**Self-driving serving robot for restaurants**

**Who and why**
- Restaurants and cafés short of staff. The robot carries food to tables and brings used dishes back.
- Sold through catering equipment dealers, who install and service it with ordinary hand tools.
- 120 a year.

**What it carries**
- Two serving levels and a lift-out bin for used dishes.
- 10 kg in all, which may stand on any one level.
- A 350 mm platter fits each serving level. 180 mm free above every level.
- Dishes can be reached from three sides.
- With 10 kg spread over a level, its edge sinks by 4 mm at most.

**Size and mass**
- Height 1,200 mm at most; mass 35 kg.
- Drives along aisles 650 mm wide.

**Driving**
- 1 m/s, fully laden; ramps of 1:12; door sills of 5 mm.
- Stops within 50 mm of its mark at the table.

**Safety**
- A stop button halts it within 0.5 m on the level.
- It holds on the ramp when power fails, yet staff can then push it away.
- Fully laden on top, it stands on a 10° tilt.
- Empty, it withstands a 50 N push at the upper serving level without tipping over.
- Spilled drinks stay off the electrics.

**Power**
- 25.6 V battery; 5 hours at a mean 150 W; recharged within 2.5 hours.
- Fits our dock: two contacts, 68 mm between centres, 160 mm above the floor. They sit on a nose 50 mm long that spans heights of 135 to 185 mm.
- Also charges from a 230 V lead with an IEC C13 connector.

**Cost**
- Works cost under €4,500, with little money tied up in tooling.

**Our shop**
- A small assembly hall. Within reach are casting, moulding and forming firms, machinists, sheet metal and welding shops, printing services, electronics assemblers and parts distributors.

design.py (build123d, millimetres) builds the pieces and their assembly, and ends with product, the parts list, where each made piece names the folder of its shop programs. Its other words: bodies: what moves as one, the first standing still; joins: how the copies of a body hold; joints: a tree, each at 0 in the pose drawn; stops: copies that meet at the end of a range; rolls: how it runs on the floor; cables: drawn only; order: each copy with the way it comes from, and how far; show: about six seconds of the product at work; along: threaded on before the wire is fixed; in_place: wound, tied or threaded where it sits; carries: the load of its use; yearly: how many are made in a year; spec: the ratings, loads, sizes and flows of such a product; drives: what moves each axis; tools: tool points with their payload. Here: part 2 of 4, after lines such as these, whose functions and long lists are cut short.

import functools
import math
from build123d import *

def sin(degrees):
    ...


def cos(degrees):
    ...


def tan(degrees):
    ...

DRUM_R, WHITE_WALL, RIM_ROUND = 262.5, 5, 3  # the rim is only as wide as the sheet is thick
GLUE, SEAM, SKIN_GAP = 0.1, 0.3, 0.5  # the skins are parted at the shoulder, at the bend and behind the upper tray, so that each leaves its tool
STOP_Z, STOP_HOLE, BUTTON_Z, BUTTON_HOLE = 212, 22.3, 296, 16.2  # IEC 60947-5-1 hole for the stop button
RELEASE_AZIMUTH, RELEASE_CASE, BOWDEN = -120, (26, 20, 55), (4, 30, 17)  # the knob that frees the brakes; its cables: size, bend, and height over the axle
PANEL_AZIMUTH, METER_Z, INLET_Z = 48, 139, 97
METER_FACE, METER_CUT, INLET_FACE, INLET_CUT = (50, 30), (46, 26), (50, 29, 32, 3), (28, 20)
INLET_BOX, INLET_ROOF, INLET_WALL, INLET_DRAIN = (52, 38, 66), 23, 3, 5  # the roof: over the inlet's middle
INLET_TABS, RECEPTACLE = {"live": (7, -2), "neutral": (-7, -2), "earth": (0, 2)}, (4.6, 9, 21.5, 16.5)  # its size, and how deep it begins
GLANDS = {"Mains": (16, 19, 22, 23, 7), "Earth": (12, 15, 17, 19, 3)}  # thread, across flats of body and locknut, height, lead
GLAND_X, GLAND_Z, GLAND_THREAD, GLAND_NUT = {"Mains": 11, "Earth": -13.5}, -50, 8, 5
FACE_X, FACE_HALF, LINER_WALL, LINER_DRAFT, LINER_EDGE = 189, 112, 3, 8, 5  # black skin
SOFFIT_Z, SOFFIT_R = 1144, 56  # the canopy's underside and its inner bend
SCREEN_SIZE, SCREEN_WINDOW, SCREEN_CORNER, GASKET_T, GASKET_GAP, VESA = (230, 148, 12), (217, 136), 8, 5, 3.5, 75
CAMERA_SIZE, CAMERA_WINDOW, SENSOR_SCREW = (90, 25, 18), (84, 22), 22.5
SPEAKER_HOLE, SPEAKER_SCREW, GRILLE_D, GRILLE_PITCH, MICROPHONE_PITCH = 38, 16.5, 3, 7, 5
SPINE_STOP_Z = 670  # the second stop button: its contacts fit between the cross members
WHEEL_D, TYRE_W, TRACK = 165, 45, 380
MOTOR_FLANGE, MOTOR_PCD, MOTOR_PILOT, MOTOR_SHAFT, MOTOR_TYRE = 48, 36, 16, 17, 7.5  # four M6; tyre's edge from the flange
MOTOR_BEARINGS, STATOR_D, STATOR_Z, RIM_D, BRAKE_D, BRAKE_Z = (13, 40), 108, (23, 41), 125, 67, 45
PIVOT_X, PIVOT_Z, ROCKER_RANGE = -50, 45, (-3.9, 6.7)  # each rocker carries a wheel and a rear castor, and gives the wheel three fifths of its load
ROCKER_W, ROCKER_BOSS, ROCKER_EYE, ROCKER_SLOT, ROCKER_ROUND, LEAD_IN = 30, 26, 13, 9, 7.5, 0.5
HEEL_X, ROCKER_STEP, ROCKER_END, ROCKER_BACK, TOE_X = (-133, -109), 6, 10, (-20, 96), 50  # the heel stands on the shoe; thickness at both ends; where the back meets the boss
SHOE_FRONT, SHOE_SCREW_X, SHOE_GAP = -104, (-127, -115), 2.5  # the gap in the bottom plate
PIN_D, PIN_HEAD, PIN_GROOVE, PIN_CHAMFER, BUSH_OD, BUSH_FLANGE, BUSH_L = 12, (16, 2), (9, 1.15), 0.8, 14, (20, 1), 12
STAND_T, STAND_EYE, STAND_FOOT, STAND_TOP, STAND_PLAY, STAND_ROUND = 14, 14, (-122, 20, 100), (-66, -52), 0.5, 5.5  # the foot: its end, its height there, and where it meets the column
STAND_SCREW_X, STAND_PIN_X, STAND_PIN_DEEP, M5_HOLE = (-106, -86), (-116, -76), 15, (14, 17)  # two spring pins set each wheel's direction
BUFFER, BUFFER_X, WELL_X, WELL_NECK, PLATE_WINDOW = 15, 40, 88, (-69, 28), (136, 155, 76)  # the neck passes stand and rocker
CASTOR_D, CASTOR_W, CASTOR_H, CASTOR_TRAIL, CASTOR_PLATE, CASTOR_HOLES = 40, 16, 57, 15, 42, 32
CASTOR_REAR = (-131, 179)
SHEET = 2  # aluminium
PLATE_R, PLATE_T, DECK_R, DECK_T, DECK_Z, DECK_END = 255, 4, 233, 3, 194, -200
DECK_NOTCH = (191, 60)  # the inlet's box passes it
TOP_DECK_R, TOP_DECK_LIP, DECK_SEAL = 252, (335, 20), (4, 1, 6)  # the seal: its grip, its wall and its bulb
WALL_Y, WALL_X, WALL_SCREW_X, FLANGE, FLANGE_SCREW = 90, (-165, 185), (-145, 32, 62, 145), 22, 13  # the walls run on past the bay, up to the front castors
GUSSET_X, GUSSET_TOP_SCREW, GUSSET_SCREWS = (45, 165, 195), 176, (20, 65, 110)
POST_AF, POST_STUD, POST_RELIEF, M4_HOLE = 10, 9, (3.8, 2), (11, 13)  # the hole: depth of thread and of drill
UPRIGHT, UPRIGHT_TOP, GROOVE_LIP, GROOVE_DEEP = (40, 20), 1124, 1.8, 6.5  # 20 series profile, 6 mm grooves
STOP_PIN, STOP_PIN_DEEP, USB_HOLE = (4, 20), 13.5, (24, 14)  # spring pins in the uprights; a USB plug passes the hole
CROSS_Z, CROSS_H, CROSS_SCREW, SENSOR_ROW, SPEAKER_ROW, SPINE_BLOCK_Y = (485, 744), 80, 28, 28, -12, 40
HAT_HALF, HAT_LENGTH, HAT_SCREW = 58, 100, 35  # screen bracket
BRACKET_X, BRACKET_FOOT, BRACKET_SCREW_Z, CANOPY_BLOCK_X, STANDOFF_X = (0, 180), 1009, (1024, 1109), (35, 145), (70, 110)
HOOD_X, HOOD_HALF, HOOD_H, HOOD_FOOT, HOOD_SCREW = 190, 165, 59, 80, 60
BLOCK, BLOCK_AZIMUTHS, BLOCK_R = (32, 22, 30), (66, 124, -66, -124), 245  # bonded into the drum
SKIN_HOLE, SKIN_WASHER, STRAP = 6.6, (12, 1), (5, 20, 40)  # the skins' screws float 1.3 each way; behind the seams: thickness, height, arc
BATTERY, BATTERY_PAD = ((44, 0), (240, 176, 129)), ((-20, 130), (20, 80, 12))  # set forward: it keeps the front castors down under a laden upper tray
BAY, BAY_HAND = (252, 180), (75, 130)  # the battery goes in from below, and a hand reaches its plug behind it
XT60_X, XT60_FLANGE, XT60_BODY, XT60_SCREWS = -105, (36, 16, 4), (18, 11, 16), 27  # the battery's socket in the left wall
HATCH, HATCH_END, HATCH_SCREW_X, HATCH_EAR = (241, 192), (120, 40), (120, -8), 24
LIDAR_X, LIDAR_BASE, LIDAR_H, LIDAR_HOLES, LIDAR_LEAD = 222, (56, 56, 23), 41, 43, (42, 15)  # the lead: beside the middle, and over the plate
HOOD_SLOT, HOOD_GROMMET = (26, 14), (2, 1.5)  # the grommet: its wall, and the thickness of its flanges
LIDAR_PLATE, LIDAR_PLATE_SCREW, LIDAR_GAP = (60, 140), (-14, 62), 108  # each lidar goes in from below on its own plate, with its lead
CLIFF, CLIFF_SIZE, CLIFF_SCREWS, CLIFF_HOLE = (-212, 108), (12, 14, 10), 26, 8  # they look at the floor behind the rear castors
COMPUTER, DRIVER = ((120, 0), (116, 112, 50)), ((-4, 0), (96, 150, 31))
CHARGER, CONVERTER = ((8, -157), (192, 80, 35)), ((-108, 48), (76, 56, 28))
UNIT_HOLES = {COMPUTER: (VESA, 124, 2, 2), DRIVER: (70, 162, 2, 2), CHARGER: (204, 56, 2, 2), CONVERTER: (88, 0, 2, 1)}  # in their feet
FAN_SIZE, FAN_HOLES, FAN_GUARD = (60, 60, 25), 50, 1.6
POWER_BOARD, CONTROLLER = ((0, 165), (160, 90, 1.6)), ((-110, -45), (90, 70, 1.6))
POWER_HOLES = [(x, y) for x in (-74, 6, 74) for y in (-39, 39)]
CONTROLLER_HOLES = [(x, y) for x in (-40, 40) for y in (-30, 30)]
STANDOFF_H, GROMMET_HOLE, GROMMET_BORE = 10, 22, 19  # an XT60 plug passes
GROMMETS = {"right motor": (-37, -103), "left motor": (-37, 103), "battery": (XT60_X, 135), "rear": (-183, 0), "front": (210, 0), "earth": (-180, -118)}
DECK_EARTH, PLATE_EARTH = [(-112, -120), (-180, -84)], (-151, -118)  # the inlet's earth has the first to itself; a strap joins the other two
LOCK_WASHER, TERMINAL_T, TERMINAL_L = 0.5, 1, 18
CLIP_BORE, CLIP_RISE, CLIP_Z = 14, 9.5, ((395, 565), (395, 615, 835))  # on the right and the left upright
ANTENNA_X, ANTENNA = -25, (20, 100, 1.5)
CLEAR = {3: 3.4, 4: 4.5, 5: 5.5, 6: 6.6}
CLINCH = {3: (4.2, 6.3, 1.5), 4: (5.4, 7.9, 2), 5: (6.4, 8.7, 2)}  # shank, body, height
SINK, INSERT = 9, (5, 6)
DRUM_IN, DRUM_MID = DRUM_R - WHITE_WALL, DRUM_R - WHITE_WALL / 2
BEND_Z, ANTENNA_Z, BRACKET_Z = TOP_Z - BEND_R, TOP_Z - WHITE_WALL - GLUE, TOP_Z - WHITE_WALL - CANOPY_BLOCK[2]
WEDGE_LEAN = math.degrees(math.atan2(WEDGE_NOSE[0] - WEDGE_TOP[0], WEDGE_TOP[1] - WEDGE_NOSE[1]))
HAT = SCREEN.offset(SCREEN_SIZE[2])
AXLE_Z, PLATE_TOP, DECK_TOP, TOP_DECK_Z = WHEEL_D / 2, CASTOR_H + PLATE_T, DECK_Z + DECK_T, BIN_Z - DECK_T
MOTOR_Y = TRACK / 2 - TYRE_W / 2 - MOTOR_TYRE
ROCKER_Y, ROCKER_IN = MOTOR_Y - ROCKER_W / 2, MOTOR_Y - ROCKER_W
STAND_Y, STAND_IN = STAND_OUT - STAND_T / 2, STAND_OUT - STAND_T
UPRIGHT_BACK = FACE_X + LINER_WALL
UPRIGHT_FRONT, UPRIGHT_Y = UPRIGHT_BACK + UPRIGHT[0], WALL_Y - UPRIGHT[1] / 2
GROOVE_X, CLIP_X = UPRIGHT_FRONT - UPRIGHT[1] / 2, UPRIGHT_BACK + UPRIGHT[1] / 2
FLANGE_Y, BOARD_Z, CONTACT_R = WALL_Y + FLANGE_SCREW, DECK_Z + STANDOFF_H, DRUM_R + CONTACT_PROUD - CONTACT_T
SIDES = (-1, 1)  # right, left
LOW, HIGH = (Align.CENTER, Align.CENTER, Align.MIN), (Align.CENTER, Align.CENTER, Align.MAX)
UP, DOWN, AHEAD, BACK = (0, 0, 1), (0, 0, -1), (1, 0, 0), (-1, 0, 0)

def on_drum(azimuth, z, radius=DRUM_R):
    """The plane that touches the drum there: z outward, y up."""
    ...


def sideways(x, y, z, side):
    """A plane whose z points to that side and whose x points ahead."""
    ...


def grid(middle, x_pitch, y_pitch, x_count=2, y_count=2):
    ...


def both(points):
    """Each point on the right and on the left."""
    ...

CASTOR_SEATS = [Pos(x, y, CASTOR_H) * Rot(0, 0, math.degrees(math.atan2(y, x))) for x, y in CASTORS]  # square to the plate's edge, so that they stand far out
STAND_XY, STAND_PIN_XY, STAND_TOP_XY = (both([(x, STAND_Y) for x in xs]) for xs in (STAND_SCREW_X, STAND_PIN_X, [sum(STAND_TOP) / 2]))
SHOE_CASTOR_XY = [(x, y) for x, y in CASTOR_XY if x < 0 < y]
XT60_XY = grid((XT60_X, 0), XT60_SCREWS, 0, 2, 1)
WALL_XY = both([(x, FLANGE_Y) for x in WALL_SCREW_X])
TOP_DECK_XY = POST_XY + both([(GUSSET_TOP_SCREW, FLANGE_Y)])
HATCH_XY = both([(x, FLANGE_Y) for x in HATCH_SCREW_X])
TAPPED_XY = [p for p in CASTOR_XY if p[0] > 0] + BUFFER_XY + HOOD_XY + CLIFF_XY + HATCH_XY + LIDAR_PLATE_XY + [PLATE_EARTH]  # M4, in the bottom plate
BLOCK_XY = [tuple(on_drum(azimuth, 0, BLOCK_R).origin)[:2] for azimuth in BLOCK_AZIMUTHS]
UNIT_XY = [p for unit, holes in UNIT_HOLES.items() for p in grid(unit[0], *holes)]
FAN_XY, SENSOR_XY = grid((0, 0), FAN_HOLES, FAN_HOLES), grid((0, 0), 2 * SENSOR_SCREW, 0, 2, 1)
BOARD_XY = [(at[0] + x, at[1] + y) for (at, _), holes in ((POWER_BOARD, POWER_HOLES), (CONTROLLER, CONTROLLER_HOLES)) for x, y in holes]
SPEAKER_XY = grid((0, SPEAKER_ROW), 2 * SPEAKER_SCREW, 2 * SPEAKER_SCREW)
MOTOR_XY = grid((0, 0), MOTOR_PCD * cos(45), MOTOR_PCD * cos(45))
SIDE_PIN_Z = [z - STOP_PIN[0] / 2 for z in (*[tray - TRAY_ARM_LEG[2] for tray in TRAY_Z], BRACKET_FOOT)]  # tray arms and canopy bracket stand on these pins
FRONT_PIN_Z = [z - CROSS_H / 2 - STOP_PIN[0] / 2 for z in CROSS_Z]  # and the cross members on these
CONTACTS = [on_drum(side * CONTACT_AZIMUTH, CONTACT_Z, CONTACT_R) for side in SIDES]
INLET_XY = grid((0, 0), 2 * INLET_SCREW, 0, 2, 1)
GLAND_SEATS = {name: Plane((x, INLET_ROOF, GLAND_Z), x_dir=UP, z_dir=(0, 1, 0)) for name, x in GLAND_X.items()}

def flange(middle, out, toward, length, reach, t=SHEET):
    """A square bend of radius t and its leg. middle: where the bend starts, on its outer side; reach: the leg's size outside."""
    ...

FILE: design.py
def make_bottom_plate():
    with BuildPart() as plate:
        with BuildSketch() as plan:
            Circle(PLATE_R)
            neck, inner, edge = WALL_Y + FLANGE, MOTOR_Y + 3, (TRACK + TYRE_W) / 2 + 10
            well = [(-WELL_X, inner), (WELL_NECK[0], inner), (WELL_NECK[0], neck), (WELL_NECK[1], neck), (WELL_NECK[1], inner), (WELL_X, inner), (WELL_X, edge), (-WELL_X, edge)]
            for side in SIDES:  # for the wheel, its rocker and its stand
                Polygon(*[(x, side * y) for x, y in well[::side]], align=None, mode=Mode.SUBTRACT)
            with Locations([(end * (LIDAR_X + 10), 0) for end in SIDES]):
                Rectangle(LIDAR_BASE[0] + 22, LIDAR_GAP, mode=Mode.SUBTRACT)
            with Locations(BATTERY[0]):
                Rectangle(*BAY, mode=Mode.SUBTRACT)
                Rectangle(BAY[0] / 2 + BAY_HAND[0], BAY_HAND[1], align=(Align.MAX, Align.CENTER), mode=Mode.SUBTRACT)
            fillet([v for v in plan.vertices() if abs(v.Y) > 1], 4)
            for opening in (shoe_outline(SHOE_GAP), shoe_outline(SHOE_GAP).mirror(Plane.XZ)):
                add(opening, mode=Mode.SUBTRACT)
            for points, size in ((TAPPED_XY, 4), (WALL_XY + STAND_XY, CLEAR[5]), (STAND_PIN_XY, STOP_PIN[0]), (BLOCK_XY, SKIN_HOLE), (both([CLIFF]), CLIFF_HOLE), (both([PLATE_WINDOW[:2]]), PLATE_WINDOW[2])):
                with Locations(points):
                    Circle(size / 2, mode=Mode.SUBTRACT)
        extrude(amount=PLATE_T)
    return plate.part


def make_battery_hatch():
    """A tray: the battery stands between its ends and is lifted in on it; its windows cool it."""
    with BuildPart() as hatch:
        with BuildSketch():
            with Locations(BATTERY[0]):
                RectangleRounded(*HATCH, 8)
                with GridLocations(70, 75, 3, 2):
                    RectangleRounded(50, 55, 10, mode=Mode.SUBTRACT)
            with Locations([(x, 0) for x in HATCH_SCREW_X]):
                RectangleRounded(HATCH_EAR, 2 * FLANGE_Y + 16, 6)
            with Locations(HATCH_XY):
                Circle(CLEAR[4] / 2, mode=Mode.SUBTRACT)
        extrude(amount=SHEET)
        for end in SIDES:
            add(flange((BATTERY[0][0] + end * HATCH[0] / 2, 0, 0), (end, 0, 0), UP, *HATCH_END))
    return hatch.part


def make_lidar_plate():
    with BuildPart() as plate:
        with BuildSketch():
            RectangleRounded(*LIDAR_PLATE, 6)
            with Locations((-LIDAR_X, 0)):
                Circle(PLATE_R - 1, mode=Mode.INTERSECT)
            with GridLocations(LIDAR_HOLES, LIDAR_HOLES, 2, 2):
                Circle(CLEAR[3] / 2, mode=Mode.SUBTRACT)
            with Locations(both([LIDAR_PLATE_SCREW])):
                Circle(CLEAR[4] / 2, mode=Mode.SUBTRACT)
        extrude(amount=SHEET)
    return plate.part


WALL_H = DECK_Z - PLATE_TOP


def make_side_wall():
    """A channel on each side of the battery; it takes the shear between plate and deck."""
    edge, gap, gap_x = WALL_H / 2 - 2 * SHEET, 76, GROMMETS["left motor"][0] / 2
    middle, length = sum(WALL_X) / 2, WALL_X[1] - WALL_X[0]
    with BuildPart() as wall:
        with Locations((middle, 0, 0)):
            Box(length, 2 * edge, SHEET, align=LOW)
        for side in SIDES:
            add(flange((middle, side * edge, 0), (0, side, 0), UP, length, FLANGE))
        with BuildSketch():
            with Locations((gap_x, -WALL_H / 2), (gap_x, WALL_H / 2)):  # for the motor's lead above, and a key to its lower screws below
                RectangleRounded(gap, 28, 3)
            RectangleRounded(50, 78, 6)  # for a key to its upper screws
            with Locations((-XT60_X, 0)):
                Circle(32)
            with Locations((XT60_X, 0)):  # for the battery's socket
                RectangleRounded(XT60_BODY[0] + 0.6, XT60_BODY[1] + 0.6, 1)
            with Locations(XT60_XY):
                Circle(CLEAR[3] / 2)
        extrude(amount=FLANGE, mode=Mode.SUBTRACT)
        with Locations([Plane((x, 0, FLANGE_SCREW), z_dir=(0, 1, 0)) for x in WALL_SCREW_X]):
            Hole(CLINCH[5][0] / 2)
        with Locations(Plane((HATCH_SCREW_X[0], 0, FLANGE_SCREW), z_dir=(0, 1, 0))):  # for the tip of a hatch screw; the other stands in the gap
            Hole(3)
    return wall.part


def make_middle_deck():
    with BuildPart() as deck:
        with BuildSketch() as plan:
            Circle(DECK_R)
            with Locations((DECK_END, 0)):
                Rectangle(DECK_R, 2 * DECK_R, align=(Align.MAX, Align.CENTER), mode=Mode.SUBTRACT)
            with Locations(Rot(0, 0, PANEL_AZIMUTH) * Pos(-DECK_NOTCH[0], 0)):
                Rectangle(DECK_R, DECK_NOTCH[1], align=(Align.MAX, Align.CENTER), mode=Mode.SUBTRACT)
            Rectangle(UPRIGHT_FRONT + 2, 2 * (WALL_Y + 4), align=(Align.MIN, Align.CENTER))  # under the uprights
            fillet(plan.vertices(), 4)
            holes = ((WALL_XY, CLEAR[5]), (STAND_TOP_XY, CLEAR[4]), (BOARD_XY, CLINCH[3][0]), (UNIT_XY + DECK_EARTH, CLINCH[4][0]), (list(GROMMETS.values()), GROMMET_HOLE))
            for points, size in holes:
                with Locations(points):
                    Circle(size / 2, mode=Mode.SUBTRACT)
        extrude(amount=DECK_T)
        with Locations([(x, y, DECK_T) for x, y in STAND_TOP_XY]):
            CounterSinkHole(CLEAR[4] / 2, SINK / 2, counter_sink_angle=90)
    return deck.part


def make_top_deck():
    """The shut lid of the electrics, whether the bin is in or not; its front edge is turned up, so that slops stay on it."""
    bend = UPRIGHT_BACK - SKIN_GAP - 2 * DECK_T
    with BuildPart() as deck:
        with BuildSketch():
            Circle(TOP_DECK_R)
            with Locations((bend, 0)):
                Rectangle(DRUM_R, 2 * DRUM_R, align=(Align.MIN, Align.CENTER), mode=Mode.SUBTRACT)
        extrude(amount=DECK_T)
        add(flange((bend, 0, 0), AHEAD, UP, *TOP_DECK_LIP, DECK_T))
        with Locations([(x, y, DECK_T) for x, y in TOP_DECK_XY]):
            CounterSinkHole(CLEAR[4] / 2, SINK / 2, counter_sink_angle=90)
    return deck.part


POST_L = TOP_DECK_Z - DECK_TOP


def make_post():
    """Hexagon bar: an M5 stud below, an M4 hole above."""
    with BuildPart() as post:
        with BuildSketch():
            RegularPolygon(POST_AF / 2, 6, major_radius=False)
        extrude(amount=POST_L)
        with BuildSketch(Plane.XZ):
            root, relief = POST_RELIEF[0] / 2, -POST_RELIEF[1]
            Polygon((0, 0), (0, -POST_STUD), (root, -POST_STUD), (2.5, 0.6 - POST_STUD), (2.5, relief), (root, relief), (root, 0), align=None)
        revolve(axis=Axis.Z)
        with Locations((0, 0, POST_L)):
            Hole(2, M4_HOLE[0])
            Hole(3.3 / 2, M4_HOLE[1])
    return post.part


def make_right_gusset():
    """Braces an upright against the deck, in line with the side wall."""
    (toe, heel, neck), low, high = GUSSET_X, 2 * SHEET, POST_L - 2 * SHEET
    with BuildPart() as gusset:
        with BuildSketch():
            Polygon((toe, low), (heel, low), (heel, low + 2), (UPRIGHT_FRONT, low + 2), (UPRIGHT_FRONT, high - 2), (neck, high - 2), (neck, high), (heel, high), (heel, high - 12), (toe, low + 14), align=None)
            with Locations([(GROOVE_X, z) for z in GUSSET_SCREWS]):
                Circle(CLEAR[5] / 2, mode=Mode.SUBTRACT)
            with Locations((heel - 8, POST_L / 2 - 10)):
                Circle(22, mode=Mode.SUBTRACT)
        extrude(amount=SHEET)
        add(flange(((toe + heel) / 2, low, 0), (0, -1, 0), UP, heel - toe, FLANGE))
        add(flange(((heel + neck) / 2, high, 0), (0, 1, 0), UP, neck - heel, FLANGE))
        for xs, z, size in ((WALL_SCREW_X[2:], 0, CLEAR[5]), ([GUSSET_TOP_SCREW], POST_L, CLINCH[4][0])):
            with Locations([Plane((x, z, FLANGE_SCREW), z_dir=(0, 1, 0)) for x in xs]):
                Hole(size / 2, 2 * SHEET)
    return gusset.part


def make_left_gusset():
    with BuildPart() as gusset:
        mirror(make_right_gusset(), Plane.XZ)
    return gusset.part


def upright_section():
    cell = UPRIGHT[1] / 2
    groove = [(3.1, 1), (3.1, -GROOVE_LIP), (5.5, -GROOVE_LIP), (5.5, -3.4), (2.4, -GROOVE_DEEP)]
    room = [(6.5, 2.4), (2.9, 6), (2.9, cell - GROOVE_LIP)]
    with BuildSketch() as section:
        RectangleRounded(*UPRIGHT, 1.5)
        with Locations([Pos(end * cell, 0) * Rot(0, 0, turn) * Pos(0, cell) for end in SIDES for turn in (0, 180, -90 * end)]):
            Polygon(*groove[::-1], *[(-x, y) for x, y in groove], align=None, mode=Mode.SUBTRACT)
        half = room + [(-x, y) for x, y in room[::-1]]
        Polygon(*half, *[(-x, -y) for x, y in half], align=None, mode=Mode.SUBTRACT)
        with GridLocations(2 * cell, 0, 2, 1):
            Circle(2.1, mode=Mode.SUBTRACT)
    return section.sketch


def make_upright():
    with BuildPart() as upright:
        extrude(upright_section(), UPRIGHT_TOP - DECK_TOP, dir=UP)
        with Locations([Plane(((UPRIGHT[0] - UPRIGHT[1]) / 2, 0, z - DECK_TOP), z_dir=(0, 1, 0)) for z in SIDE_PIN_Z]):  # right through, so that it serves on both sides
            Hole(STOP_PIN[0] / 2)
        with Locations([Plane((UPRIGHT[0] / 2, 0, z - DECK_TOP), z_dir=AHEAD) for z in FRONT_PIN_Z]):
            Hole(STOP_PIN[0] / 2, UPRIGHT[0] / 2)
    return upright.part


def make_cross_member():
    """Ties the uprights, and carries the white spine with the speaker and microphone or the camera."""
    with BuildPart() as member:
        with BuildSketch():
            RectangleRounded(2 * WALL_Y, CROSS_H, 5)
            holes = ((grid((0, 0), 2 * UPRIGHT_Y, 2 * CROSS_SCREW), CLEAR[5]), (grid((0, 0), 2 * SPINE_BLOCK_Y, 0, 2, 1), SKIN_HOLE),
                     (grid((0, SENSOR_ROW), 2 * SENSOR_SCREW, 0, 2, 1), CLEAR[3]), (SPEAKER_XY, CLINCH[3][0]), ([(0, SPEAKER_ROW)], SPEAKER_HOLE - 4))
            for points, size in holes:
                with Locations(points):
                    Circle(size / 2, mode=Mode.SUBTRACT)
            with Locations((0, SENSOR_ROW)):
                SlotOverall(*USB_HOLE, mode=Mode.SUBTRACT)
        extrude(amount=SHEET)
    return member.part


HAT_FEET = HAT.to_local_coords(Vector(UPRIGHT_FRONT + 2 * SHEET, 0, HAT.origin.Z - (HAT.origin.X - UPRIGHT_FRONT - 2 * SHEET) * tan(WEDGE_LEAN)))
HAT_SCREW_Z = [HAT.from_local_coords(HAT_FEET).Z + end * HAT_SCREW for end in SIDES]


def make_screen_bracket():
    """A hat section: its crown takes the screen (VESA 75), its slanted feet stand on the uprights."""
    down, forward = Vector(-sin(WEDGE_LEAN), 0, -cos(WEDGE_LEAN)), Vector(cos(WEDGE_LEAN), 0, -sin(WEDGE_LEAN))
    with BuildPart() as hat:
        Box(HAT_LENGTH, 2 * (HAT_HALF - SHEET), SHEET, align=LOW)
        for side in SIDES:
            add(flange((0, side * (HAT_HALF - SHEET), 0), (0, side, 0), UP, HAT_LENGTH, HAT_LENGTH))
        split(bisect_by=Plane(HAT_FEET, z_dir=down))
        for side in SIDES:
            add(flange(HAT_FEET + Vector(0, side * HAT_HALF, 0), -down, (0, side, 0), HAT_LENGTH / cos(WEDGE_LEAN), WALL_Y - HAT_HALF))
        with Locations([Plane(HAT_FEET + forward * (end * HAT_SCREW) + Vector(0, side * UPRIGHT_Y, 0), z_dir=down) for end in SIDES for side in SIDES]):
            Hole(CLEAR[5] / 2, 4 * SHEET)
        with GridLocations(VESA, VESA, 2, 2):
            Hole(CLEAR[4] / 2)
        Hole(15)
    return hat.part


def make_canopy_bracket():
    """A channel, open downward, whose cheeks bend down onto the uprights. Its z points down from its top."""
    (tip, root), edge = BRACKET_X, WALL_Y - SHEET
    foot, inner = BRACKET_Z - BRACKET_FOOT, BRACKET_Z - SOFFIT_Z - LINER_WALL - 2
    with BuildPart() as bracket:
        with Locations(((tip + root) / 2, 0, 0)):
            Box(root - tip, 2 * edge, SHEET, align=LOW)
        with BuildSketch(Plane.XZ) as cheek:
            corner = (UPRIGHT_BACK + 2, inner)
            Polygon((tip, 2 * SHEET), (tip, inner), corner, (corner[0], foot), (UPRIGHT_FRONT, foot), (UPRIGHT_FRONT, 50), (root + 18, 10), (root, 10), (root, 2 * SHEET), align=None, mode=Mode.ADD)
            fillet([v for v in cheek.vertices() if (Vector(v) - Vector(corner)).length < 0.01], SOFFIT_R + LINER_WALL + 2)
            with Locations([(GROOVE_X, BRACKET_Z - z) for z in BRACKET_SCREW_Z]):
                Circle(CLEAR[5] / 2, mode=Mode.SUBTRACT)
        for side in SIDES:
            add(flange(((tip + root) / 2, side * edge, 0), (0, side, 0), UP, root - tip, 3 * SHEET))
            extrude(Pos(0, side * WALL_Y, 0) * cheek.sketch, SHEET, dir=(0, side, 0))
        for xs, size in ((CANOPY_BLOCK_X, SKIN_HOLE), (STANDOFF_X, CLINCH[4][0])):
            with Locations([(x, 0, 0) for x in xs]):
                Hole(size / 2)
    return bracket.part


def make_lidar_hood():
    """A black Z behind each slot: it shuts the base off and shades the lidar."""
    low, high = 2 * SHEET, HOOD_H - 2 * SHEET
    with BuildPart() as hood:
        add(flange((0, high, 0), (0, 1, 0), UP, 2 * HOOD_HALF, DRUM_R - HOOD_X))
        with Locations((0, 0, -HOOD_X)):
            Cylinder(PLATE_R + 1, 4 * HOOD_H, rotation=(90, 0, 0), mode=Mode.INTERSECT)
        with BuildSketch():
            half = [(HOOD_FOOT, low), (HOOD_FOOT, low + 2), (HOOD_HALF - 20, low + 2), (HOOD_HALF, low + 2), (HOOD_HALF, high)]
            Polygon(*half, *[(-x, y) for x, y in half[::-1]], align=None)
            with Locations(LIDAR_LEAD):
                SlotOverall(*HOOD_SLOT, mode=Mode.SUBTRACT)
        extrude(amount=SHEET)
        add(flange((0, low, SHEET), (0, -1, 0), DOWN, 2 * HOOD_FOOT, FLANGE))
        with Locations([Plane((side * HOOD_SCREW, 0, SHEET - FLANGE_SCREW), z_dir=(0, 1, 0)) for side in SIDES]):
            Hole(CLEAR[4] / 2, 2 * SHEET)
    return hood.part


def make_battery_pad():
    """Foam, squeezed by a third between battery and deck."""
    with BuildPart() as pad:
        with BuildSketch():
            RectangleRounded(*BATTERY_PAD[1][:2], 3)
        extrude(amount=BATTERY_PAD[1][2])
    return pad.part


def make_screen_gasket():
    """Foam, squeezed by 30% between screen and skin; sliding the bracket along the uprights sets this."""
    with BuildPart() as gasket:
        with BuildSketch():
            RectangleRounded(*SCREEN_SIZE[:2], 4)
            RectangleRounded(*SCREEN_WINDOW, SCREEN_CORNER, mode=Mode.SUBTRACT)
        extrude(amount=GASKET_T)
    return gasket.part


# ================================================================ suspension
def rocker_outline():
    """From the side, with y as the height over the floor."""
    (heel, step), under, axle, pivot = HEEL_X, PLATE_TOP + ROCKER_STEP, Vector(0, AXLE_Z), Vector(PIVOT_X, PIVOT_Z)
    slant = math.degrees(math.atan2(AXLE_Z - PIVOT_Z, -PIVOT_X) - math.asin((ROCKER_BOSS - ROCKER_EYE) / (axle - pivot).length))
    flank = [centre + Vector(sin(slant), -cos(slant)) * radius for centre, radius in ((pivot, ROCKER_EYE), (axle, ROCKER_BOSS))]
    hollows = [(step + ROCKER_STEP, under), (PIVOT_X - ROCKER_EYE, under)]
    with BuildSketch() as side:
        Polygon((heel, PLATE_TOP), (step, PLATE_TOP), *hollows, (PIVOT_X - ROCKER_EYE, PIVOT_Z), *flank, axle, ROCKER_BACK, (heel, PLATE_TOP + ROCKER_END), align=None)
        for centre, radius in ((axle, ROCKER_BOSS), (pivot, ROCKER_EYE)):
            with Locations(centre):
                Circle(radius)
        with Locations(axle):  # the toe, which meets the buffer
            Rectangle(TOE_X, ROCKER_END, align=Align.MIN)
        on_boss = [v for v in side.vertices() if abs((Vector(v) - axle).length - ROCKER_BOSS) < 0.01 and v.Y > AXLE_Z - 0.01]
        fillet(on_boss + [v for v in side.vertices() if abs(v.Y - under) < 0.01], ROCKER_ROUND)
        fillet([v for v in side.vertices() if round(v.X, 3) in (heel, TOE_X)], 2)
    return side.sketch


def make_rocker():
    """A beam from the wheel to the rear castor: both bear on any floor, and the wheel's grip grows with the payload. The low pivot adds to it in braking and in reverse.
    z lies along the axle, y is up; the same piece serves both sides."""
    with BuildPart() as rocker:
        extrude(rocker_outline(), ROCKER_W / 2, dir=UP, both=True)
        with Locations((0, AXLE_Z)):
            Hole(MOTOR_PILOT / 2)
        with Locations((PIVOT_X, PIVOT_Z)):
            Hole(BUSH_OD / 2)  # H7, for two bushes
        chamfer([wire.edge() for face in rocker.faces().filter_by(Plane.XY) for wire in face.inner_wires()], LEAD_IN)
        with Locations((0, AXLE_Z)):
            with Locations(MOTOR_XY):
                Hole(CLEAR[6] / 2)
            Box(ROCKER_SLOT, 2 * ROCKER_BOSS, 2 * ROCKER_W, align=(Align.CENTER, Align.MIN, Align.CENTER), mode=Mode.SUBTRACT)  # the motor's leads are laid in through it
        with Locations([Plane((x, PLATE_TOP, 0), z_dir=(0, -1, 0)) for x in SHOE_SCREW_X]):
            Hole(2.5)  # M5
    return rocker.part


def shoe_outline(grow=0):
    """The left shoe from above."""
    with BuildSketch() as plan:
        with Locations(Pos(CASTOR_REAR) * Rot(CASTOR_SEATS[2].orientation)):
            Rectangle(CASTOR_PLATE + 2 * grow, CASTOR_PLATE + 2 * grow)
        with Locations((HEEL_X[0] - grow, ROCKER_IN - grow)):
            Rectangle(SHOE_FRONT - HEEL_X[0] + 2 * grow, MOTOR_Y - ROCKER_IN + 2 * grow, align=Align.MIN)
        make_hull()
        fillet(plan.vertices(), 3 + grow)
    return plan.sketch

def make_castor_shoe():
    """Joins a rear castor to its rocker's heel, level with the bottom plate; turned over, it serves the right side."""
    with BuildPart() as shoe:
        with BuildSketch():
            add(shoe_outline())
            for points, size in ((SHOE_CASTOR_XY, 4), ([(x, ROCKER_Y) for x in SHOE_SCREW_X], CLEAR[5])):  # M4 for the castor
                with Locations(points):
                    Circle(size / 2, mode=Mode.SUBTRACT)
        extrude(amount=PLATE_T)
    return shoe.part


def stand_outline():
    """From the side, with y as the height over the floor."""
    (end, height, knee), (back, front) = STAND_FOOT, STAND_TOP
    hollows = [(back, knee), (PIVOT_X - STAND_EYE, PLATE_TOP)]
    with BuildSketch() as side:
        Polygon((end, PLATE_TOP), hollows[1], (PIVOT_X - STAND_EYE, PIVOT_Z), (PIVOT_X + STAND_EYE, PIVOT_Z), (PIVOT_X + STAND_EYE, PLATE_TOP), (front, DECK_Z), (back, DECK_Z), hollows[0], (end, PLATE_TOP + height), align=None)
        with Locations((PIVOT_X, PIVOT_Z)):
            Circle(STAND_EYE)
        fillet([v for v in side.vertices() if (round(v.X, 3), round(v.Y, 3)) in hollows], STAND_ROUND)
    return side.sketch


def make_pivot_stand():
    """Holds a rocker's pin: its foot is pinned and screwed to the bottom plate, and its column to the deck. The same piece serves both sides."""
    with BuildPart() as stand:
        extrude(stand_outline(), STAND_T / 2, dir=UP, both=True)
        with Locations((PIVOT_X, PIVOT_Z)):
            Hole(PIN_D / 2)  # H7
        chamfer([wire.edge() for face in stand.faces().filter_by(Plane.XY) for wire in face.inner_wires()], LEAD_IN)
        with Locations([Plane((x, PLATE_TOP, 0), z_dir=(0, -1, 0)) for x in STAND_SCREW_X]):
            Hole(2.5, M5_HOLE[0])
            Hole(4.2 / 2, M5_HOLE[1])
        with Locations([Plane((x, PLATE_TOP, 0), z_dir=(0, -1, 0)) for x in STAND_PIN_X]):
            Hole(STOP_PIN[0] / 2, STAND_PIN_DEEP + 1)
        with Locations(Plane((sum(STAND_TOP) / 2, DECK_Z, 0), z_dir=(0, 1, 0))):
            Hole(2, M4_HOLE[0])
            Hole(3.3 / 2, M4_HOLE[1])
    return stand.part


PIN_RUN, PIN_SEAT = PIN_D - 0.04, PIN_D + 0.04
PIN_CLIP = MOTOR_Y + BUSH_FLANGE[1] - STAND_IN
PIN_L = PIN_CLIP + PIN_GROOVE[1] + 2.5


def make_pivot_pin():
    """Pressed into its stand up to the head."""
    with BuildPart() as pin:
        Cylinder(PIN_RUN / 2, PIN_L, align=LOW)
        chamfer(pin.edges().sort_by(Axis.Z)[-1], PIN_CHAMFER)
        Cylinder(PIN_SEAT / 2, STAND_T, align=LOW)
        Cylinder(PIN_HEAD[0] / 2, PIN_HEAD[1], align=HIGH)
        with BuildSketch(Plane.XY.offset(PIN_CLIP)):  # for an E-clip DIN 6799
            Circle(PIN_D)
            Circle(PIN_GROOVE[0] / 2, mode=Mode.SUBTRACT)
        extrude(amount=PIN_GROOVE[1], mode=Mode.SUBTRACT)
    return pin.part


# ================================================================ boards
def board(size, holes):
    with BuildPart() as laminate:
        with BuildSketch():
            RectangleRounded(*size[:2], 3)
            with Locations(holes):
                Circle(3.2 / 2, mode=Mode.SUBTRACT)
        extrude(amount=size[2])
    return laminate.part


def make_power_board():
    return board(POWER_BOARD[1], POWER_HOLES)


def make_controller_board():
    return board(CONTROLLER[1], CONTROLLER_HOLES)


# ================================================================ bought: hub motor (z outward from its flange) and castor
def turned(*points):
    """A solid turned about z from its outline of (radius, z)."""
    with BuildPart() as body:
        with BuildSketch(Plane.XZ):
            Polygon(*points, align=None)
        revolve(axis=Axis.Z)
    return body.part


def ring(inner, outer, bottom, top):
    return turned((inner / 2, bottom), (outer / 2, bottom), (outer / 2, top), (inner / 2, top))


def make_motor_stator():
    """Flange, hollow shaft, spider and 27 wound teeth."""
    low, high = STATOR_Z
    with BuildPart() as stator:
        add(turned((0, -4), (MOTOR_PILOT / 2 - 0.05, -4), (MOTOR_PILOT / 2 - 0.05, 0), (MOTOR_FLANGE / 2, 0), (MOTOR_FLANGE / 2, 12), (10.5, 12), (10.5, 13), (MOTOR_SHAFT / 2, 13),
                   (MOTOR_SHAFT / 2, 23), (10.5, 23), (10.5, 30), (34, 30), (34, low), (STATOR_D / 2, low), (STATOR_D / 2, high), (34, high), (34, 34), (10.5, 34), (10.5, 40),
                   (MOTOR_SHAFT / 2, 40), (MOTOR_SHAFT / 2, 50), (0, 50)))
        with PolarLocations(STATOR_D / 2 - 6, 27):
            Box(14, 3, 4 * high, mode=Mode.SUBTRACT)
        add(ring(82, STATOR_D - 6, low - 3, high + 3))  # windings
        Hole(5, 28)  # for the leads
        with Locations(MOTOR_XY):
            Cylinder(3, 12, align=LOW, mode=Mode.SUBTRACT)  # M6
        with Locations((0, BOWDEN[2])):  # the seat of the brake's release cable
            Cylinder(BOWDEN[0] / 2 + 0.5, 6, align=LOW, mode=Mode.SUBTRACT)
    return stator.part


def make_motor_rotor():
    """Rim with its 30 magnets, and both side covers."""
    (inner, outer), rim, bore, edge = MOTOR_BEARINGS, RIM_D / 2, STATOR_D / 2 + 0.6, MOTOR_TYRE
    with BuildPart() as rotor:
        add(turned((17.5, inner), (40, inner), (rim - 4, edge + 2), (rim, edge + 2), (rim, edge + TYRE_W - 2), (rim - 4, edge + TYRE_W), (0, edge + TYRE_W + 3), (0, outer + 11),
                   (15, outer + 11), (15, outer + 10), (17.5, outer + 10), (17.5, outer), (22, outer), (22, outer + 9), (bore + 3, outer + 8), (bore + 3, STATOR_Z[1]), (bore, STATOR_Z[1]),
                   (bore, STATOR_Z[0]), (bore + 3, STATOR_Z[0]), (bore + 3, inner + 3), (22, inner + 3), (22, inner + 10), (17.5, inner + 10)))
    return rotor.part


def make_brake_magnet():
    """Coil, springs and armature, on the stator's spider; drawn as released."""
    return ring(46, BRAKE_D, 34, BRAKE_Z - 0.2)


def make_brake_disc():
    """Lined, and keyed on the rotor's bearing boss."""
    return ring(44, BRAKE_D, BRAKE_Z, BRAKE_Z + 2.5)


def make_tyre():
    with BuildPart() as tyre:
        add(ring(RIM_D, WHEEL_D, MOTOR_TYRE, MOTOR_TYRE + TYRE_W))
        fillet(tyre.edges().filter_by(GeomType.CIRCLE).sort_by(SortBy.RADIUS)[-2:], 12)
    return tyre.part


def make_bearing_inner_ring():
    return ring(MOTOR_SHAFT, 25.9, 0, 10)  # 6003-2RS


def make_bearing_outer_ring():
    return ring(26.1, 35, 0, 10)


def make_wheel_encoder():
    """A ring of board on the stator's spider, with the encoder's reader and three Hall sensors."""
    with BuildPart() as encoder:
        add(ring(28, 64, 28.4, 30))
        with Locations((0, 0, 28.4)):
            with PolarLocations(27, 4, 0, 100):
                Box(4, 5, 2, align=HIGH)
    return encoder.part


CASTOR_AXLE = (CASTOR_TRAIL, 0, CASTOR_D / 2 - CASTOR_H)


def make_castor_plate():
    with BuildPart() as plate:
        with BuildSketch():
            RectangleRounded(CASTOR_PLATE, CASTOR_PLATE, 5)
            with GridLocations(CASTOR_HOLES, CASTOR_HOLES, 2, 2):
                Circle(CLEAR[4] / 2, mode=Mode.SUBTRACT)
        extrude(amount=-2)
        add(turned((0, -2), (0, -11), (4.5, -11), (4.5, -9.6), (3, -9.6), (3, -4.9), (13, -4.9), (10, -2)))  # upper race and king pin
    return plate.part


def make_castor_fork():
    inside, top = CASTOR_W + 2, -8
    with BuildPart() as fork:
        with BuildSketch(Plane.YZ.offset(-CASTOR_D)):
            RectangleRounded(inside + 3, 2 * CASTOR_H, 3.5, align=(Align.CENTER, Align.MAX))
            with Locations((0, -1.5)):
                RectangleRounded(inside, 2 * CASTOR_H, 2, align=(Align.CENTER, Align.MAX), mode=Mode.SUBTRACT)
        extrude(amount=2 * CASTOR_D)
    with BuildPart() as whole:
        add(Pos(0, 0, top) * fork.part)
        with BuildSketch(Plane.XZ):
            Polygon((-14, top), (-14, top - 6), (CASTOR_TRAIL - 4, CASTOR_AXLE[2] - 5), (CASTOR_TRAIL + 5, CASTOR_AXLE[2] - 5), (CASTOR_TRAIL + 5, CASTOR_AXLE[2] + 5), (14, top), align=None)
        extrude(amount=CASTOR_D, both=True, mode=Mode.INTERSECT)
        add(turned((0, top), (14, top), (13, top + 3), (0, top + 3)))  # lower race
        Hole(3.1, 12)
        with Locations(Location(CASTOR_AXLE, (90, 0, 0))):  # riveted axle
            Cylinder(2.5, inside + 5)
    return whole.part


def make_castor_wheel():
    with BuildPart() as wheel:
        with Locations(Location(CASTOR_AXLE, (90, 0, 0))):
            Cylinder(CASTOR_D / 2, CASTOR_W)
            fillet(wheel.edges().filter_by(GeomType.CIRCLE), 2.5)
            Cylinder(6, CASTOR_W + 1.6)
            Hole(2.55)
    return wheel.part


# ================================================================ bought: fittings on the drum (z outward from its face)
def panel_back(across):
    """Where a nut of that size seats on the drum's hollow inside."""
    return math.sqrt(DRUM_IN**2 - across**2 / 4) - DRUM_R


def make_stop_button_body():
    return turned((0, -15), (11, -15), (11, 0), (12.5, 0), (12.5, 10), (0, 10))


def make_stop_button_head():
    with BuildPart() as head:
        with BuildSketch(Plane.XZ) as side:
            Polygon((0, 10), (12.5, 10), (12.5, 26), (20, 29), (20, 35), (14, 35), (13, 32), (0, 32), align=None)
            fillet(side.vertices().group_by(Axis.X)[-1], 2.5)
            fillet([v for v in side.vertices() if abs(v.Y - 26) < 0.01], 6)
        revolve(axis=Axis.Z)
    return head.part


def make_stop_button_nut():
    return ring(22, 29, panel_back(29) - 6, panel_back(29))


def make_stop_button_contacts():
    with BuildPart() as contacts:
        with Locations((0, 0, -15)):
            Box(30, 30, 6, align=HIGH)
            with GridLocations(10, 0, 2, 1):
                Box(9.6, 38, 32, align=HIGH)
    return contacts.part


def make_power_button():
    with BuildPart() as button:
        add(turned((0, -28), (7, -28), (7, -16), (8, -16), (8, 0), (9, 0), (9, 1), (8, 2), (6, 2), (6, 1), (5.6, 1), (5.6, 1.8), (0, 1.8)))
        with Locations((0, 0, -28)):
            with GridLocations(6, 0, 2, 1):
                Box(0.5, 2.8, 6, align=HIGH)
    return button.part


def make_power_button_nut():
    with BuildPart() as nut:
        with BuildSketch(Plane.XY.offset(panel_back(22))):
            RegularPolygon(11, 6)
            Circle(8, mode=Mode.SUBTRACT)
        extrude(amount=-3)
    return nut.part


def make_release_body():
    """Its bush comes through the drum from inside; the case holds the rod with its lock, the switch and the ends of both cables."""
    (width, height, depth), back = RELEASE_CASE, panel_back(RELEASE_CASE[0])
    with BuildPart() as body:
        add(turned((0, back), (8, back), (8, 5), (3, 5), (3, 14), (0, 14)))
        with Locations((0, 0, back)):
            Box(width, height, depth + back, align=HIGH)
    return body.part


def make_release_knob():
    """Pulled and given a quarter turn, it stays out."""
    with BuildPart() as knob:
        add(turned((0, 15), (3, 15), (3, 5), (5, 5), (5, 13), (14, 13), (14, 19), (0, 19)))
        fillet(knob.edges().filter_by(GeomType.CIRCLE).sort_by(SortBy.RADIUS)[-2:], 2)
    return knob.part


def make_release_nut():
    with BuildPart() as nut:
        add(socket(19, 3, 3))
        Hole(8)
    return nut.part


def snaps(cut):
    """Two sprung arms, above and below a fitting's body, that catch behind the drum's wall."""
    edge, catch = cut[1] / 2, panel_back(10) - 0.05
    with BuildPart() as arms:
        with BuildSketch(Plane.YZ):
            Polygon((edge - 3, -17), (edge - 0.2, -17), (edge - 0.2, catch - 4), (edge + 0.6, catch), (edge - 0.2, catch), (edge - 0.2, catch + 2), (edge - 1, catch + 2), (edge - 1, -15.5), (edge - 3, -15.5), align=None)
        extrude(amount=4, both=True)
        mirror(about=Plane.XZ)
    return arms.part


def snap_body(cut, depth):
    with BuildPart() as body:
        Box(cut[0] - 1, cut[1] - 0.4, depth, align=HIGH)
        with Locations([(0, side * cut[1] / 2, -1) for side in SIDES]):
            Box(10, 4, depth, align=HIGH, mode=Mode.SUBTRACT)
        add(snaps(cut))
    return body.part


def make_battery_meter():
    with BuildPart() as meter:
        add(snap_body(METER_CUT, 21))
        Box(*METER_FACE, 2, align=LOW)
        with BuildSketch(Plane.XY.offset(2)):
            Rectangle(METER_FACE[0] - 7, METER_FACE[1] - 8)
        extrude(amount=-7, taper=12, mode=Mode.SUBTRACT)
    return meter.part


def make_mains_inlet():
    """IEC 60320 C14; its tabs take insulated push-on receptacles."""
    (width, height, flat, thickness), floor = INLET_FACE, -13.5
    with BuildPart() as inlet:
        Box(INLET_CUT[0] - 0.9, INLET_CUT[1] - 0.4, 16, align=HIGH)
        with BuildSketch() as face:
            half = [(flat / 2, -height / 2), (width / 2 + 1, 0), (flat / 2, height / 2)]
            Polygon(*half, *[(-x, -y) for x, y in half], align=None)
            fillet(face.vertices(), 4)
        extrude(amount=thickness)
        with Locations([(x, y, thickness) for x, y in INLET_XY]):
            CounterSinkHole(CLEAR[3] / 2, 3.36, counter_sink_angle=90)
        with BuildSketch(Plane.XY.offset(floor)):
            Polygon((-12.3, -8.3), (12.3, -8.3), (12.3, 3.3), (7.3, 8.3), (-7.3, 8.3), (-12.3, 3.3), align=None)
        extrude(amount=20, mode=Mode.SUBTRACT)
        with Locations([(x, y, floor) for x, y in INLET_TABS.values()]):
            Box(2, 4, 15, align=LOW)
            Box(0.8, 6.3, 10.5, align=HIGH)
    return inlet.part


def make_receptacle():
    """Fully insulated; it hangs from z = 0, its mouth."""
    with BuildPart() as receptacle:
        Box(*RECEPTACLE[:3], align=HIGH)
        Box(0.76, 6.3, 8, align=HIGH, mode=Mode.SUBTRACT)
    return receptacle.part


def make_gland(name):
    """Sealing ring, body and dome nut, tightened on the lead; z = 0 is the wall's outer face."""
    size, flats, _, height, lead = GLANDS[name]
    with BuildPart() as gland:
        add(turned((0, -GLAND_THREAD), (size / 2, -GLAND_THREAD), (size / 2, 0), (flats / 2, 0), (flats / 2, 1), (size / 2, 1), (size / 2, height - 3), (lead / 2 + 2, height), (0, height)))
        add(socket(flats, 5.5, 4.5))
        add(socket(flats, height - 5, 8))
        Hole(lead / 2)
    return gland.part


def make_gland_nut(name):
    with BuildPart() as nut:
        add(socket(GLANDS[name][2], -INLET_WALL, GLAND_NUT))
        Hole(GLANDS[name][0] / 2)
    return nut.part


# ================================================================ bought: electric units (z up from the face that they are screwed by)
def case(size, holes, screw=4, radius=4):
    with BuildPart() as box:
        with BuildSketch():
            RectangleRounded(*size[:2], radius)
        extrude(amount=size[2])
        if holes:
            with Locations(holes):
                Cylinder(screw / 2, 7, align=LOW, mode=Mode.SUBTRACT)
    return box.part


def finned(unit, fins, length, sockets):
    """A unit on a foot plate, with cooling grooves in its top and keyed sockets (x, y) sunk beside them."""
    with BuildPart() as box:
        with BuildSketch():
            RectangleRounded(*[max(size, pitch + 12) for size, pitch in zip(unit[1][:2], UNIT_HOLES[unit])], 4)
            with GridLocations(*UNIT_HOLES[unit]):
                Circle(CLEAR[4] / 2, mode=Mode.SUBTRACT)
        extrude(amount=SHEET)
        add(case(unit[1], []))
        with Locations((0, 0, unit[1][2])):
            with GridLocations(0, 6, 1, fins):
                Box(length, 3, 5, align=HIGH, mode=Mode.SUBTRACT)
            with Locations(sockets):
                Box(10, 14, 3, align=HIGH, mode=Mode.SUBTRACT)
    return box.part


SOCKETS = {  # on the units' tops, from their middles
    COMPUTER: {"controller": (-48, -40)},
    DRIVER: {"right motor": (-33, -56), "left motor": (-33, 56), "supply": (39, 55), "bus": (-38, -28), "enable": (-38, 28)},
    CHARGER: {"out": (-28, 28)},
    CONVERTER: {"in": (26, 14), "out": (26, -14), "screen": (-26, -14)},
}
CHARGER_IN = (-20, 24)  # y and z on its rear end


def make_computer():
    with BuildPart() as computer:
        add(finned(COMPUTER, 15, 76, list(SOCKETS[COMPUTER].values())))
        with Locations([(COMPUTER[1][0] / 2, y, z) for y in (-40, -24, 0, 24, 40) for z in (18, 36)]):
            Box(2, 13, 7, mode=Mode.SUBTRACT)  # ports
    return computer.part


def make_motor_driver():
    return finned(DRIVER, 15, 56, list(SOCKETS[DRIVER].values()))


def make_charger():
    with BuildPart() as charger:
        add(finned(CHARGER, 7, 170, list(SOCKETS[CHARGER].values())))
        with Locations((-CHARGER[1][0] / 2, *CHARGER_IN)):
            Box(6, 24, 16, mode=Mode.SUBTRACT)  # three-pole mains socket
    return charger.part


def make_converter():
    return finned(CONVERTER, 8, 36, list(SOCKETS[CONVERTER].values()))


def make_battery():
    with BuildPart() as battery:
        add(case(BATTERY[1], [], radius=6))
        with Locations(Plane((-BATTERY[1][0] / 2, 0, PLATE_T + WALL_H / 2), z_dir=BACK)):
            Cylinder(7, 3, align=LOW)  # the gland of its lead, which ends in an XT60 plug
    return battery.part


def make_battery_socket():
    """Its flange lies outside the wall, on z = 0, and its nose points into the bay."""
    with BuildPart() as body:
        add(case(XT60_FLANGE, grid((0, 0), XT60_SCREWS, 0, 2, 1), 3, 3))
        Box(*XT60_BODY[:2], XT60_BODY[2] / 2, align=HIGH)
        Box(*XT60_BODY[:2], XT60_BODY[2] / 2, align=LOW)
        with Locations((0, 0, -SHEET)):
            Box(15.6, 8.2, XT60_BODY[2], align=HIGH, mode=Mode.SUBTRACT)  # XT60
    return body.part


def make_lidar():
    with BuildPart() as lidar:
        add(case(LIDAR_BASE, grid((0, 0), LIDAR_HOLES, LIDAR_HOLES), 3, 6))
        Cylinder(LIDAR_BASE[0] / 2 - 4, LIDAR_H, align=LOW)
        fillet(lidar.edges().sort_by(Axis.Z)[-1], 4)
    return lidar.part


def make_cliff_sensor():
    with BuildPart() as sensor:
        with BuildSketch():
            SlotCenterToCenter(CLIFF_SCREWS, CLIFF_SIZE[0], rotation=90)
            with GridLocations(0, CLIFF_SCREWS, 1, 2):
                Circle(CLEAR[4] / 2, mode=Mode.SUBTRACT)
        extrude(amount=SHEET)
        add(case(CLIFF_SIZE, [], radius=1))
        Cylinder(CLIFF_HOLE / 2 - 1, 1, align=LOW, mode=Mode.SUBTRACT)  # window
    return sensor.part


def make_fan():
    """It blows toward its struts, at z = 0."""
    side, _, height = FAN_SIZE
    with BuildPart() as fan:
        add(case(FAN_SIZE, []))
        with Locations((0, 0, 3)):
            Cylinder(side / 2 - 2, height, align=LOW, mode=Mode.SUBTRACT)
        Cylinder(side / 2 - 2, 3, align=LOW, mode=Mode.SUBTRACT)
        Cylinder(13, height - 2, align=LOW)
        with PolarLocations(20, 4):
            Box(18, 3, 3, align=LOW)  # struts
        with Locations((0, 0, height / 2 + 1)):
            with PolarLocations(19, 7):
                Box(15, 16, 1, rotation=(50, 0, 0))  # blades
        with GridLocations(FAN_HOLES, FAN_HOLES, 2, 2):
            Hole(CLEAR[4] / 2)
    return fan.part


def make_fan_guard():
    with BuildPart() as guard:
        with BuildSketch():
            for radius in (28, 21, 14, 7):
                Circle(radius)
                Circle(radius - FAN_GUARD, mode=Mode.SUBTRACT)
            for turn in (45, -45):
                Rectangle(FAN_HOLES / cos(45), FAN_GUARD, rotation=turn)
            with GridLocations(FAN_HOLES, FAN_HOLES, 2, 2):
                Circle(4)
                Circle(CLEAR[4] / 2, mode=Mode.SUBTRACT)
        extrude(amount=FAN_GUARD)
    return guard.part


def make_screen():
    """z inward from the glass; VESA 75 behind."""
    with BuildPart() as screen:
        add(case(SCREEN_SIZE, []))
        with Locations((0, 0, SCREEN_SIZE[2])):
            with GridLocations(VESA, VESA, 2, 2):
                Cylinder(2, 7, align=HIGH, mode=Mode.SUBTRACT)
    return screen.part


def make_depth_camera():
    with BuildPart() as camera:
        add(case(CAMERA_SIZE, SENSOR_XY, 3, 10))
        with Locations([(x, 0, CAMERA_SIZE[2]) for x in (-30, -10, 12, 30)]):
            Hole(5, 1.5)  # lenses and projector
    return camera.part


def make_microphone():
    with BuildPart() as microphone:
        add(case((60, 16, 19), SENSOR_XY, 3))
        with Locations([(x, y, 19) for x, y in SENSOR_XY]):
            Hole(2, 1.5)
    return microphone.part


def make_speaker():
    with BuildPart() as speaker:
        with BuildSketch():
            RectangleRounded(SPEAKER_HOLE + 2, SPEAKER_HOLE + 2, 3)
            with GridLocations(2 * SPEAKER_SCREW, 2 * SPEAKER_SCREW, 2, 2):
                Circle(CLEAR[3] / 2, mode=Mode.SUBTRACT)
        extrude(amount=2)
        add(turned((0, 0), (0, -16), (11, -16), (11, -7), (16, 0)))  # basket and magnet
        add(turned((0, 2), (0, -2), (5, -3), (15, 2)), mode=Mode.SUBTRACT)  # cone
    return speaker.part


def make_antenna():
    return case(ANTENNA, [], radius=2)


# ================================================================ bought: standard parts
def socket(key, top, depth):
    with BuildPart() as hexagon:
        with BuildSketch(Plane.XY.offset(top)):
            RegularPolygon(key / 2, 6, major_radius=False)
        extrude(amount=-depth)
    return hexagon.part


def shank(d, length):
    return [(d / 2, 0.12 * d - length), (0.38 * d, -length), (0, -length)]


@functools.cache
def make_button_screw(d, length):
    """ISO 7380"""
    with BuildPart() as screw:
        with BuildSketch(Plane.XZ):
            with BuildLine():
                Polyline((0.95 * d, 0.08 * d), (0.95 * d, 0), (d / 2, 0), *shank(d, length), (0, 0.55 * d), (0.39 * d, 0.55 * d))
                RadiusArc((0.39 * d, 0.55 * d), (0.95 * d, 0.08 * d), 1.1 * d)
            make_face()
        revolve(axis=Axis.Z)
        add(socket({3: 2, 4: 2.5, 5: 3}[d], 0.55 * d, 0.35 * d), mode=Mode.SUBTRACT)
    return screw.part


def make_motor_screw():
    """ISO 4762 M6x40"""
    with BuildPart() as screw:
        add(turned((0, 6), (4.5, 6), (5, 5.4), (5, 0), (3, 0), *shank(6, 40)))
        add(socket(5, 6, 3.3), mode=Mode.SUBTRACT)
    return screw.part


def make_sunk_screw(d, length):
    """ISO 10642"""
    with BuildPart() as screw:
        add(turned((0, 0), (1.12 * d, 0), (d / 2, -0.62 * d), *shank(d, length)))
        add(socket({3: 2, 4: 2.5}[d], 0, 0.4 * d), mode=Mode.SUBTRACT)
    return screw.part


@functools.cache
def make_clinch_nut(d):
    neck, body, height = CLINCH[d]
    return turned((d / 2, -0.9), (neck / 2, -0.9), (neck / 2, 0), (body / 2, 0), (body / 2, height), (d / 2, height))


def make_board_standoff():
    return ring(3, CLINCH[3][0], 0, STANDOFF_H)


def make_insert(d, size):
    return ring(d, size[0], -size[1], 0)


LINER_STANDOFF = BRACKET_Z - SHEET - SOFFIT_Z - LINER_WALL


def make_liner_standoff():
    with BuildPart() as standoff:
        add(socket(7, 0, LINER_STANDOFF))
        Cylinder(2, 6, align=LOW)
        with Locations((0, 0, -LINER_STANDOFF)):
            Cylinder(2, 8, align=LOW, mode=Mode.SUBTRACT)
    return standoff.part


def make_slot_nut():
    """z = 0 lies under the groove's lips, x along the groove; a sprung ball on the groove's floor keeps it where it is put."""
    with BuildPart() as nut:
        with BuildSketch(Plane.YZ):
            half = [(2.8, -3.6), (4.9, -1.5), (4.9, 0), (2.9, 0), (2.9, 1.2)]
            Polygon(*half, *[(-x, y) for x, y in half[::-1]], align=None)
        extrude(amount=5, both=True)
        extrude(nut.faces().sort_by(Axis.X)[-1], 4)
        Hole(2.5)
        with Locations((6, 0, GROOVE_LIP - GROOVE_DEEP + 1.5)):
            Sphere(1.5)
    return nut.part


def make_stop_pin():
    """ISO 8752, drawn as driven in; z = 0 is its inner end."""
    d, length = STOP_PIN
    with BuildPart() as pin:
        add(ring(d - 1.6, d, 0, length))
        chamfer(pin.edges().filter_by(GeomType.CIRCLE).sort_by(SortBy.RADIUS)[-2:], 0.3)
        Box(d, 0.3, length, align=(Align.MIN, Align.CENTER, Align.MIN), mode=Mode.SUBTRACT)
    return pin.part


def make_skin_washer():
    """ISO 7093"""
    return ring(4.3, SKIN_WASHER[0], 0, SKIN_WASHER[1])


def make_pivot_bush():
    (collar, t), length = BUSH_FLANGE, BUSH_L
    return turned((PIN_D / 2, t), (PIN_D / 2, t - length), (BUSH_OD / 2 - 0.45, t - length), (BUSH_OD / 2, t - length + 0.8), (BUSH_OD / 2, 0), (collar / 2, 0), (collar / 2, t))


def make_pin_clip():
    """DIN 6799 9"""
    with BuildPart() as clip:
        with BuildSketch():
            Circle(18.5 / 2)
            Circle(PIN_GROOVE[0] / 2, mode=Mode.SUBTRACT)
            Rectangle(10, 7.6, align=(Align.MIN, Align.CENTER), mode=Mode.SUBTRACT)
        extrude(amount=1.1)
    return clip.part


def make_bump_stop():
    return turned((0, 10), (0, -BUFFER), (BUFFER / 2 - 1.5, -BUFFER), (BUFFER / 2, 1.5 - BUFFER), (BUFFER / 2, 0), (2, 0), (2, 10))


def make_grommet():
    """Pushed in from above; two sprung fingers catch under the deck."""
    bore, neck, catch, foot = GROMMET_BORE / 2, GROMMET_HOLE / 2 - 0.1, -DECK_T - 0.1, -DECK_T - 6
    with BuildPart() as grommet:
        add(turned((bore + 0.5, 1.5), (bore, 1), (bore, foot), (neck - 0.5, foot), (neck, foot + 1), (neck, 0), (neck + 2, 0), (neck + 1.5, 1.5)))
        add(turned((neck, catch), (neck + 0.6, catch), (neck, catch - 3)) & Box(2 * GROMMET_HOLE, 5, 2 * GROMMET_HOLE, mode=Mode.PRIVATE))
        with Locations((0, 0, -0.5)):
            with GridLocations(0, 6, 1, 2):
                Box(2 * GROMMET_HOLE, 1, 7, align=HIGH, mode=Mode.SUBTRACT)
            Box(2 * GROMMET_HOLE, 6, 0.8, align=HIGH, mode=Mode.SUBTRACT)
    return grommet.part


def make_hood_grommet():
    """Oval, of rubber; a USB plug passes it. The sheet lies on z = 0."""
    wall, lip = HOOD_GROMMET
    with BuildPart() as grommet:
        for z, height, grow, mode in ((-lip, lip, wall, Mode.ADD), (0, SHEET, 0, Mode.ADD), (SHEET, lip, wall, Mode.ADD), (-lip, SHEET + 2 * lip, -wall, Mode.SUBTRACT)):
            with BuildSketch(Plane.XY.offset(z)):
                SlotOverall(*[size + 2 * grow for size in HOOD_SLOT])
            extrude(amount=height, mode=mode)
    return grommet.part


def make_cable_clip():
    """z out of the profile's face, x along the groove; two legs snap under the groove's lips."""
    catch = -GROOVE_LIP - 0.1
    with BuildPart() as clip:
        with BuildSketch(Plane.YZ):
            Polygon((0, 2), (0, 1), (2.2, 1), (2.2, -5), (2.8, -5), (3.5, catch), (3, catch), (3, 0), (6, 0), (6, 2), align=None)
            mirror(about=Plane.YZ)
            with Locations((0, CLIP_RISE)):
                Circle(CLIP_RISE - 1)
                Circle(CLIP_BORE / 2, mode=Mode.SUBTRACT)
                Rectangle(1.5, CLIP_RISE, align=(Align.CENTER, Align.MIN), mode=Mode.SUBTRACT)  # it springs open for the cables
        extrude(amount=5, both=True)
    return clip.part


def make_lock_washer():
    """DIN 6798 A, drawn flat; its teeth bite through paint and keep the screw from turning."""
    with BuildPart() as washer:
        add(ring(4.3, 8, 0, LOCK_WASHER))
        with PolarLocations(4, 11):
            Box(2, 0.5, 2, mode=Mode.SUBTRACT)
    return washer.part


def make_ring_terminal(eye, barrel):
    """The barrel points along y."""
    with BuildPart() as terminal:
        with BuildSketch():
            Circle(eye / 2)
            Rectangle(barrel - 0.6, TERMINAL_L, align=(Align.CENTER, Align.MIN))
            Circle(4.3 / 2, mode=Mode.SUBTRACT)
        extrude(amount=TERMINAL_T)
        with Locations(Plane((0, TERMINAL_L, barrel / 2 + 0.2), z_dir=(0, 1, 0))):
            Cylinder(barrel / 2, 9, align=HIGH)
    return terminal.part


# ================================================================ places
def facing(point, way):
    return Plane(point, z_dir=way).location


def at(points, z, way=UP):
    return [facing((x, y, z), way) for x, y in points]


def on(plane, points, z=0, way=UP):
    return [plane.location * facing((x, y, z), way) for x, y in points]


MOTORS = [Plane((0, side * MOTOR_Y, AXLE_Z), x_dir=(-side, 0, 0), z_dir=(0, side, 0)) for side in SIDES]  # y up
ROCKERS, STANDS = ([Plane.XZ.offset(-side * y) for side in SIDES] for y in (ROCKER_Y, STAND_Y))
SHOES = [Pos(0, 0, PLATE_TOP) * Rot(180, 0, 0), Pos(0, 0, CASTOR_H)]
WALLS = [sideways(0, WALL_Y, PLATE_TOP + WALL_H / 2, side) for side in SIDES]
GUSSETS = [sideways(0, WALL_Y, DECK_TOP, side) for side in SIDES]
CROSSES = [Plane.YZ.offset(UPRIGHT_FRONT).shift_origin((UPRIGHT_FRONT, 0, z)) for z in CROSS_Z]
STOP, BUTTON, RELEASE = on_drum(0, STOP_Z), on_drum(0, BUTTON_Z), on_drum(RELEASE_AZIMUTH, BUTTON_Z)
STOPS = [STOP, on_drum(180, SPINE_STOP_Z)]  # on the drum's rear and on the spine's front
LIDARS = [Rot(0, 0, turn) * Pos(LIDAR_X, 0, CASTOR_H) for turn in (180, 0)]
HOODS = [on_drum(azimuth, PLATE_TOP, HOOD_X) for azimuth in (0, 180)]
METER, INLET = on_drum(PANEL_AZIMUTH, METER_Z), on_drum(PANEL_AZIMUTH, INLET_Z)
INLET_SCREWS = on(INLET, INLET_XY, INLET_FACE[3])
GLAND_PLACES = {name: INLET.location * seat.location for name, seat in GLAND_SEATS.items()}
BATTERY_SOCKET = WALLS[1].location * Pos(XT60_X, 0, SHEET)
DRUM_BLOCKS = [Pos(x, y, PLATE_TOP) * Rot(0, 0, azimuth + 90) for (x, y), azimuth in zip(BLOCK_XY, BLOCK_AZIMUTHS)]
CANOPY_BLOCKS = [Pos(x, 0, BRACKET_Z) for x in CANOPY_BLOCK_X]
SPINE_BLOCKS = [cross.location * Rot(0, 0, turn) * Pos(SPINE_BLOCK_Y, 0, SHEET) for cross in CROSSES for turn in (0, 180)]
TERMINALS = [contact.location * Rot(0, 180, 0) for contact in CONTACTS]
EARTHS = [Pos(*point, z) * Rot(0, 0, turn) for point, z, turn in ((PLATE_EARTH, PLATE_TOP, 90), (DECK_EARTH[0], DECK_TOP, 90), (DECK_EARTH[1], DECK_TOP, 180))]
TERMINALS += [earth * Pos(0, 0, LOCK_WASHER) for earth in EARTHS]
